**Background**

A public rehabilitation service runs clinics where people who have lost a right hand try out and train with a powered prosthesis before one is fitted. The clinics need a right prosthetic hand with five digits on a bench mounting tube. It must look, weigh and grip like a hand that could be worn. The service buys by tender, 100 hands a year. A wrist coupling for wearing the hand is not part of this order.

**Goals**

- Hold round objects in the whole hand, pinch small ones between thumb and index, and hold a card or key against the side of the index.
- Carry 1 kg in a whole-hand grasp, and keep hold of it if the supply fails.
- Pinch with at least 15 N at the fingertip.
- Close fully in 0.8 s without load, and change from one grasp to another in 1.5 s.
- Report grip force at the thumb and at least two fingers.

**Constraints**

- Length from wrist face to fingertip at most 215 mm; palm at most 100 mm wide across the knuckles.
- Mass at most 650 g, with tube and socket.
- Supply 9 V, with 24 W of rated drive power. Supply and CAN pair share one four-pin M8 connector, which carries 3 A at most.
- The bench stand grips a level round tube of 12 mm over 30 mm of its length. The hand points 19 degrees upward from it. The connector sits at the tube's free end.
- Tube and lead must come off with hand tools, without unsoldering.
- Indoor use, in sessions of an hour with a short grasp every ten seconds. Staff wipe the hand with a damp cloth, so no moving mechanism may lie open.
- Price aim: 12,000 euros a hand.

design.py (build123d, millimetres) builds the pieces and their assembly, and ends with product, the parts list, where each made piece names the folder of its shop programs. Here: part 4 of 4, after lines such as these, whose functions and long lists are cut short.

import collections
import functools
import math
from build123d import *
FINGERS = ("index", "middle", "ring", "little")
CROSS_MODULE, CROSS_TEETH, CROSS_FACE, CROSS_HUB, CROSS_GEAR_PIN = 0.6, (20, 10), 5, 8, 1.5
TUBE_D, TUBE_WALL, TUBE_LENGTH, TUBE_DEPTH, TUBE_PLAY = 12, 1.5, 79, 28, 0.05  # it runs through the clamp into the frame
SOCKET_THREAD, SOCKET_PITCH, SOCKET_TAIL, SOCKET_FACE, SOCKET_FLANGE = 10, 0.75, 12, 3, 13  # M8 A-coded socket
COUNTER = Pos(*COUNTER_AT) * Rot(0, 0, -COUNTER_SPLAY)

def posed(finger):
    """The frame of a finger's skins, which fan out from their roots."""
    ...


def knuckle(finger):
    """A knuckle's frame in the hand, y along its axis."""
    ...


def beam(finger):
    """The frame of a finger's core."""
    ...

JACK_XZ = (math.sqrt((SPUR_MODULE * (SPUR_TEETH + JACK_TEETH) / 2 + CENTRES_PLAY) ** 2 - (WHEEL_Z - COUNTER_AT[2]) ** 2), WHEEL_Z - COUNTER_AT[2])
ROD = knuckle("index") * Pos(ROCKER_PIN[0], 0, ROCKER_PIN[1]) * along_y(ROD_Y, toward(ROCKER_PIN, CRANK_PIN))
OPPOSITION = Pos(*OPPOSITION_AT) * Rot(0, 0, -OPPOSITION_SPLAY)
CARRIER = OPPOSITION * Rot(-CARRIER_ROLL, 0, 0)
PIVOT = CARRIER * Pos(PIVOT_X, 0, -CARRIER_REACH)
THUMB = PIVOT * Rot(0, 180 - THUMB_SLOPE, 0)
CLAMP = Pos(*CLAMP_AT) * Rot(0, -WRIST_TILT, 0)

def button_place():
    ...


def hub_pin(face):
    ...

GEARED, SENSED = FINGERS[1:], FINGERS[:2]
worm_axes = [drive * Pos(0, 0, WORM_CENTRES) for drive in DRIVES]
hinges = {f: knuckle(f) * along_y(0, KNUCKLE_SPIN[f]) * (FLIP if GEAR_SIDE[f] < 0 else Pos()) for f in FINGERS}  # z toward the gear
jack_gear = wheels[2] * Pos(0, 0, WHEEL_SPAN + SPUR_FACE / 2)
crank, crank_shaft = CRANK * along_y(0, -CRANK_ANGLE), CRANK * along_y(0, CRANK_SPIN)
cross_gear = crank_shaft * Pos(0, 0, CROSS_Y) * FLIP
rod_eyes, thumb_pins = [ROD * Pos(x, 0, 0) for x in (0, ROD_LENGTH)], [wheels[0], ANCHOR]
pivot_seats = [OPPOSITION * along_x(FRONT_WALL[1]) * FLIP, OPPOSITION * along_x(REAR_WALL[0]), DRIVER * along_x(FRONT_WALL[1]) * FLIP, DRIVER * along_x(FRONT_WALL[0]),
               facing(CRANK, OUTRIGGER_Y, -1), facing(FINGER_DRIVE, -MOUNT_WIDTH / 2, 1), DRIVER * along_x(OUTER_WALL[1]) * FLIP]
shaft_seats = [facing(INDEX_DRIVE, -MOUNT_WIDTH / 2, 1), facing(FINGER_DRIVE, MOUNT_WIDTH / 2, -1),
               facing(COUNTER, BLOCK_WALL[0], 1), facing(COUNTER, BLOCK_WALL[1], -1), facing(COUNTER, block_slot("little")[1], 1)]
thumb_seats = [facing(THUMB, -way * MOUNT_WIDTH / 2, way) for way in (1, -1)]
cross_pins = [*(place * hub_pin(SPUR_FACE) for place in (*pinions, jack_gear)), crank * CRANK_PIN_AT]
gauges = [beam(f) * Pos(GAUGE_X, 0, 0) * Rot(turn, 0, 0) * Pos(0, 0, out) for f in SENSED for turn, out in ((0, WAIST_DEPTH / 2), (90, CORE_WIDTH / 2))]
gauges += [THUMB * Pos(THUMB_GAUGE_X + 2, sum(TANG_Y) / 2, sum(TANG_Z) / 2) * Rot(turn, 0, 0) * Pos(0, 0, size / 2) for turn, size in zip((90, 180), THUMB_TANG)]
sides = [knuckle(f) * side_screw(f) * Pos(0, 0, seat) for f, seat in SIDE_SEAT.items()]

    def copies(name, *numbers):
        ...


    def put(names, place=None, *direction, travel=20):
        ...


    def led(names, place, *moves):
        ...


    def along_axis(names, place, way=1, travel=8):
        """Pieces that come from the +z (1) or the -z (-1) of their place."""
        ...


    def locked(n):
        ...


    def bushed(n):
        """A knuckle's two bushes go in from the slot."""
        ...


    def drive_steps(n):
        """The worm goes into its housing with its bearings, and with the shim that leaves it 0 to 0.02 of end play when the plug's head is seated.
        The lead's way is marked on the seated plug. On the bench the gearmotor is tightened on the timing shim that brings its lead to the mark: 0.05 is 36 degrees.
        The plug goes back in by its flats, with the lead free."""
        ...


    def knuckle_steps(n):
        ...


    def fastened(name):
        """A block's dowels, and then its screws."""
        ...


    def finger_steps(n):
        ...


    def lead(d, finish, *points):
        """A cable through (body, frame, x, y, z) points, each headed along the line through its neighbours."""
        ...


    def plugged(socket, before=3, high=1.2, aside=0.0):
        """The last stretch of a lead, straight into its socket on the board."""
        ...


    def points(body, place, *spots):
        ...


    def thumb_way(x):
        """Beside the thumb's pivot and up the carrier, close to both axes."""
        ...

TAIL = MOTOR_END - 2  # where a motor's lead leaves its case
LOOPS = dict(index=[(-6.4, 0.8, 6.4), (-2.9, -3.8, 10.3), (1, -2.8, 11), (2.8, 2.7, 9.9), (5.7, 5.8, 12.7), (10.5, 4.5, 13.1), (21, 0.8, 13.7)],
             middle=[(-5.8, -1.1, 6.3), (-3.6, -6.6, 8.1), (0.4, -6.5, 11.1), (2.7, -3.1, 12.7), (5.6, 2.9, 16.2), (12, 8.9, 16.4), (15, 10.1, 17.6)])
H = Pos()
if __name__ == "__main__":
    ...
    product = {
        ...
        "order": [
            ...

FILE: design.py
            {"group": "index drive", "steps": [
                put("Index support-1"), *bushed(1), along_axis("Shaft bush-1", shaft_seats[0], -1, 4), along_axis("Knuckle bush-13", pivot_seats[4], -1, 4), *drive_steps(2),
                {"group": "index linkage", "steps": [
                    put("Connecting rod-1"), along_axis(copies("Rod bush", 1, 2), ROD, travel=4), put("Index core-1", beam("index"), 0, 0, 1, travel=10),
                    put("Crank-1", crank, 1, 0, 0, travel=10), along_axis(copies("Link pin", 1, 2), ROD, -1, 9)]},
                along_axis("@index linkage", H, -1, 20), along_axis("Knuckle shaft-1", hinges["index"], -1, 17), locked(1),
                along_axis("Crank shaft-1", crank_shaft, -1, 45), along_axis("Cross pin-5", cross_pins[4], travel=12), locked(6),
                along_axis("Cross gear-1", crank_shaft, travel=12), along_axis("Cross gear pin-1", cross_gear * hub_pin(CROSS_FACE), travel=10)]},
            led("@index drive", OPPOSITION, (0, 0, -3.5), (0, -45, 0)), *fastened("index"),
            {"group": "knuckles", "steps": [
                put("Knuckle block-1"), put("Stop pin-1", COUNTER, 0, 1, 0, travel=30), *(led(f"Shaft bush-{n}", shaft_seats[n - 1], (0, 0, -3), (-20, 0, 0)) for n in (3, 4, 5)),
                along_axis("Shaft bush-2", shaft_seats[1], -1, 16), along_axis("Knuckle bush-14", pivot_seats[5], -1, 4), *drive_steps(3),
                put(copies("Pinion", 1, 2, 3), COUNTER, -0.3, 0, -1, travel=18), put("Countershaft-1", COUNTER, 0, 1, 0, travel=55), along_axis(copies("Cross pin", 1, 2, 3), H, -1, 12),
                put("Jack gear-1", COUNTER, JACK_XZ[0], 0, JACK_XZ[1], travel=25), along_axis("Jack shaft-1", jack_gear, travel=30), locked(7),
                along_axis("Cross pin-4", cross_pins[3], travel=12),
                *(step for n in (2, 3, 4) for step in knuckle_steps(n))]},
            along_axis("@knuckles", H, -1, 35), *fastened("knuckle"),
            *(put(f"Strain gauge-{n}", gauges[n - 1], 0, 0, 1, travel=2) for n in (1, 2, 3, 4)),
            put(copies("Board spacer", 1, 2, 3, 4), H, 0, 0, 1, travel=4), put("Controller board-1", H, 0, 0, 1, travel=5),
            put(["Switch-1", "Switch key-1"], H, 0, 0, 1, travel=4), put(copies("Board screw", 1, 2, 3, 4), H, 0, 0, 1, travel=8),
            put("Wrist plate-1", H, 1, 0, 0, travel=5), put(copies("Foot screw", 1, 2, 3, 4), H, 1, 0, 0, travel=8), put("Wrist clamp-1", H, 1, 0, 0, travel=5),
            # The lead is soldered to the loose socket and turns with it as it is screwed in; its crimped ends then get their plug. The plug goes ahead through
            # the clamp and up the frame's way, and the tube slides in after it with the lead in its open slot. It comes off the same way.
            {"group": "tube", "steps": [put("Display tube-1"), put(["Socket shell-1", "Socket insert-1"], CLAMP, 1, 0, 0, travel=14)]},
            put("@tube", CLAMP, 1, 0, 0, travel=30), put("Cotter nut-1", CLAMP, 0, 1, 0, travel=4), put(["Pinch screw-1", "Cotter screw-1"], CLAMP, 0, -1, 0, travel=18),
            led("Bead ring-1", H, (-10, 0, -2), (-12, 0.6, -4), (-18, 0, -6.5), (-28, 0, 0)), *(put(f"{f.title()} knuckle cover-1", posed(f), -1, 0, 0, travel=62) for f in FINGERS),
            put("Palm shell-1", H, 0, 0, -1, travel=55),
            {"group": "thumb", "steps": [put("Thumb body-1"), *(along_axis(f"Thumb bush-{n}", thumb_seats[n - 1], -1, 4) for n in (1, 2)), *drive_steps(1),
                                         *(along_axis(f"Strain gauge-{n}", gauges[n - 1], travel=2) for n in (5, 6)),
                                         put("Thumb core-1", THUMB, 1, 0, 0, travel=45), put("Thumb pin-1", THUMB, 0, 1, 0, travel=25)]},
            put("@thumb", CARRIER, 0, 0, -1, travel=25), put(copies("Thumb dowel", 1, 2), PIVOT, 0, -1, 0, travel=25),
            *(put(f"Clip-{n}", place, 0, -1, 0, travel=6) for n, place in enumerate(thumb_pins, 1)),
            put("Thumb cover-1", THUMB, 1, 0, 0, travel=135),
            # All leads are plugged in now, while the board lies open
            {"group": "back", "steps": [put("Back shell-1"), *(along_axis(name, button_place(), -1) for name in ("Button seal-1", "Button-1"))]}, put("@back", H, 0, 0, 1, travel=30),
            put(copies("Wrist screw", *range(1, 7)), H, 1, 0, 0, travel=20),
            put("Index side screw-1", sides[0], 0, 0, 1, travel=12), put("Little side screw-1", sides[1], 0, 0, 1, travel=16),
            *(step for n in (1, 2, 3, 4) for step in finger_steps(n)),
        ],
        "show": [
            {"move": {"thumb flexion": -50, "middle knuckle": -10}, "seconds": 0.8},
            {"move": {"index crank": 22, "middle knuckle": 38, "thumb flexion": -32}, "seconds": 1.1},  # cylindrical grasp
            {"move": {"index crank": 0, "middle knuckle": -10, "thumb flexion": -45}, "seconds": 0.8},
            {"move": {"index crank": -72}, "seconds": 1},  # the index passes its dead point while the thumb swings aside
            {"move": {"index crank": -102, "middle knuckle": 60}, "seconds": 1},
            {"move": {"thumb flexion": 1}, "seconds": 0.7},  # lateral grasp: the thumb closes on the side of the index
            {"move": {"thumb flexion": -45}, "seconds": 0.4},
            {"move": {"index crank": 0, "middle knuckle": 0}, "seconds": 1},
            {"move": {"thumb flexion": 0}, "seconds": 0.5},
        ],
        # Supply: 9 V, 3 A from the prosthesis' battery, with the CAN pair, through the M8 socket and the tube to J1.
        # +9V, behind the 4 A slow fuse F1 and the 10 mohm shunt R1: three 5 A motor drivers, each limited to 2.4 A in the motor. That is 0.85 A from the rail at a stall,
        # 2.6 A for all three, and up to 2.4 A each while they turn. So U1 reads the rail through amplifier U10 in every PWM period, and cuts the three duties alike
        # to keep it at 2.8 A: three motors that squeeze together slow down, and still end at their full force.
        # +3V3: 0.15 A from U2, for controller U1, Hall sensors and gauges.
        # Thumb motor: driver U3, J2. Index motor: U4, J3. Finger motor: U5, J4. Each lead has three phases of AWG 26 and five Hall wires of AWG 32.
        # Gauges: two full bridges to a digit, read ratiometrically by the converters U7 to U9 at J5 (thumb), J6 (index) and J7 (middle). Each bridge's lead
        # has its two signal wires and one of the two supply wires that the pair shares, AWG 36, and is tied down with adhesive beside its gauge.
        # Button SW1 is an input of U1; its watchdog's reset puts the drivers to sleep.
        "cables": [
            # The loop behind the finger motor is the length that lets the tube come right out with the lead still on it; the index motor's lets its lead lie 20 degrees off.
            lead(2.4, "black rubber", *points("palm", CLAMP, (TUBE_LENGTH - TUBE_DEPTH - SOCKET_TAIL, 0, 0), (10, 0, 0), (-9, 0, -2.7)),
                 *points("palm", H, (-9, 0, -1.9), (-14.5, 0, 2.8), (-15, 1.6, 10.4), (-12.5, 7.2, 14.7), (-12, 14, 14), (-16.5, 24.5, 5.7), (-16, 22, -5.7), (-13.8, 11.4, -4.2),
                         (-14.4, 9.1, 9), (-17.1, 8.9, 13.4)), *plugged("supply")),
            lead(2, "black rubber", ("palm", worm_axes[1], TAIL, -3.5, -3.5), *points("palm", H, (-11.1, -20.7, 7.7), (-9.4, -19.5, 12.8), (-11, -15.3, 16.3), (-16.4, -10.7, 16.3)),
                 *plugged("index")),
            lead(2, "black rubber", *points("palm", worm_axes[2], (TAIL, 3.5, 3.5), (TAIL - 5, 7.5, 3.5)),
                 *points("palm", H, (-31, 27.5, 5), (-45, 32, 7), (-49.4, 27.3, 13.9)), *plugged("fingers")),
            lead(2, "black rubber", *points("thumb", worm_axes[0], (TAIL, -5, 0), (TAIL - 4, -6.8, 0), (45, -8.4, 0), (24, -8, -0.7)), ("thumb", THUMB, 10, -10, 6),
                 *thumb_way(0), *points("palm", H, (-48, -28, 3), (-52, -30.5, 9.5), (-54.4, -28.7, 13.5)), *plugged("thumb")),
            lead(0.8, "red rubber", ("thumb", gauges[4], 0, 0, 0.6), *points("thumb", THUMB, (17, -7, 4), (8, -10, 1.5)), *thumb_way(-3),
                 *points("palm", H, (-52, -26, 3), (-60.5, -27.5, 11.5), (-67, -26.7, 15)), *plugged("thumb_gauges", 2.5, 0.9, 0.6)),
            lead(0.8, "red rubber", ("thumb", gauges[5], 0, 0, 0.6), *points("thumb", THUMB, (19, -6, 0), (8, -10, 0)), *thumb_way(-4.5),
                 *points("palm", H, (-54, -26, 3), (-61.3, -30.8, 11.2), (-67.4, -31, 15)), *plugged("thumb_gauges", 2.5, 0.9, -0.6)),
            *(lead(0.8, "red rubber", (f, gauges[2 * n + k], 0, 0, 0.6), (f, beam(f), -9, -2.9 * k, 4.4 - k),
                   *((f if i < 2 else "palm", knuckle(f), x, y - k, z) for i, (x, y, z) in enumerate(LOOPS[f])), *plugged(f"{f}_gauges", 2, 0.9, k - 0.5))
              for n, f in enumerate(SENSED) for k in (0, 1)),
        ],
        "stands": False,
        "mounted": ["Display tube-1"],
        "spec": {"grams": 565, "volts": 9, "watts": 24},
    }
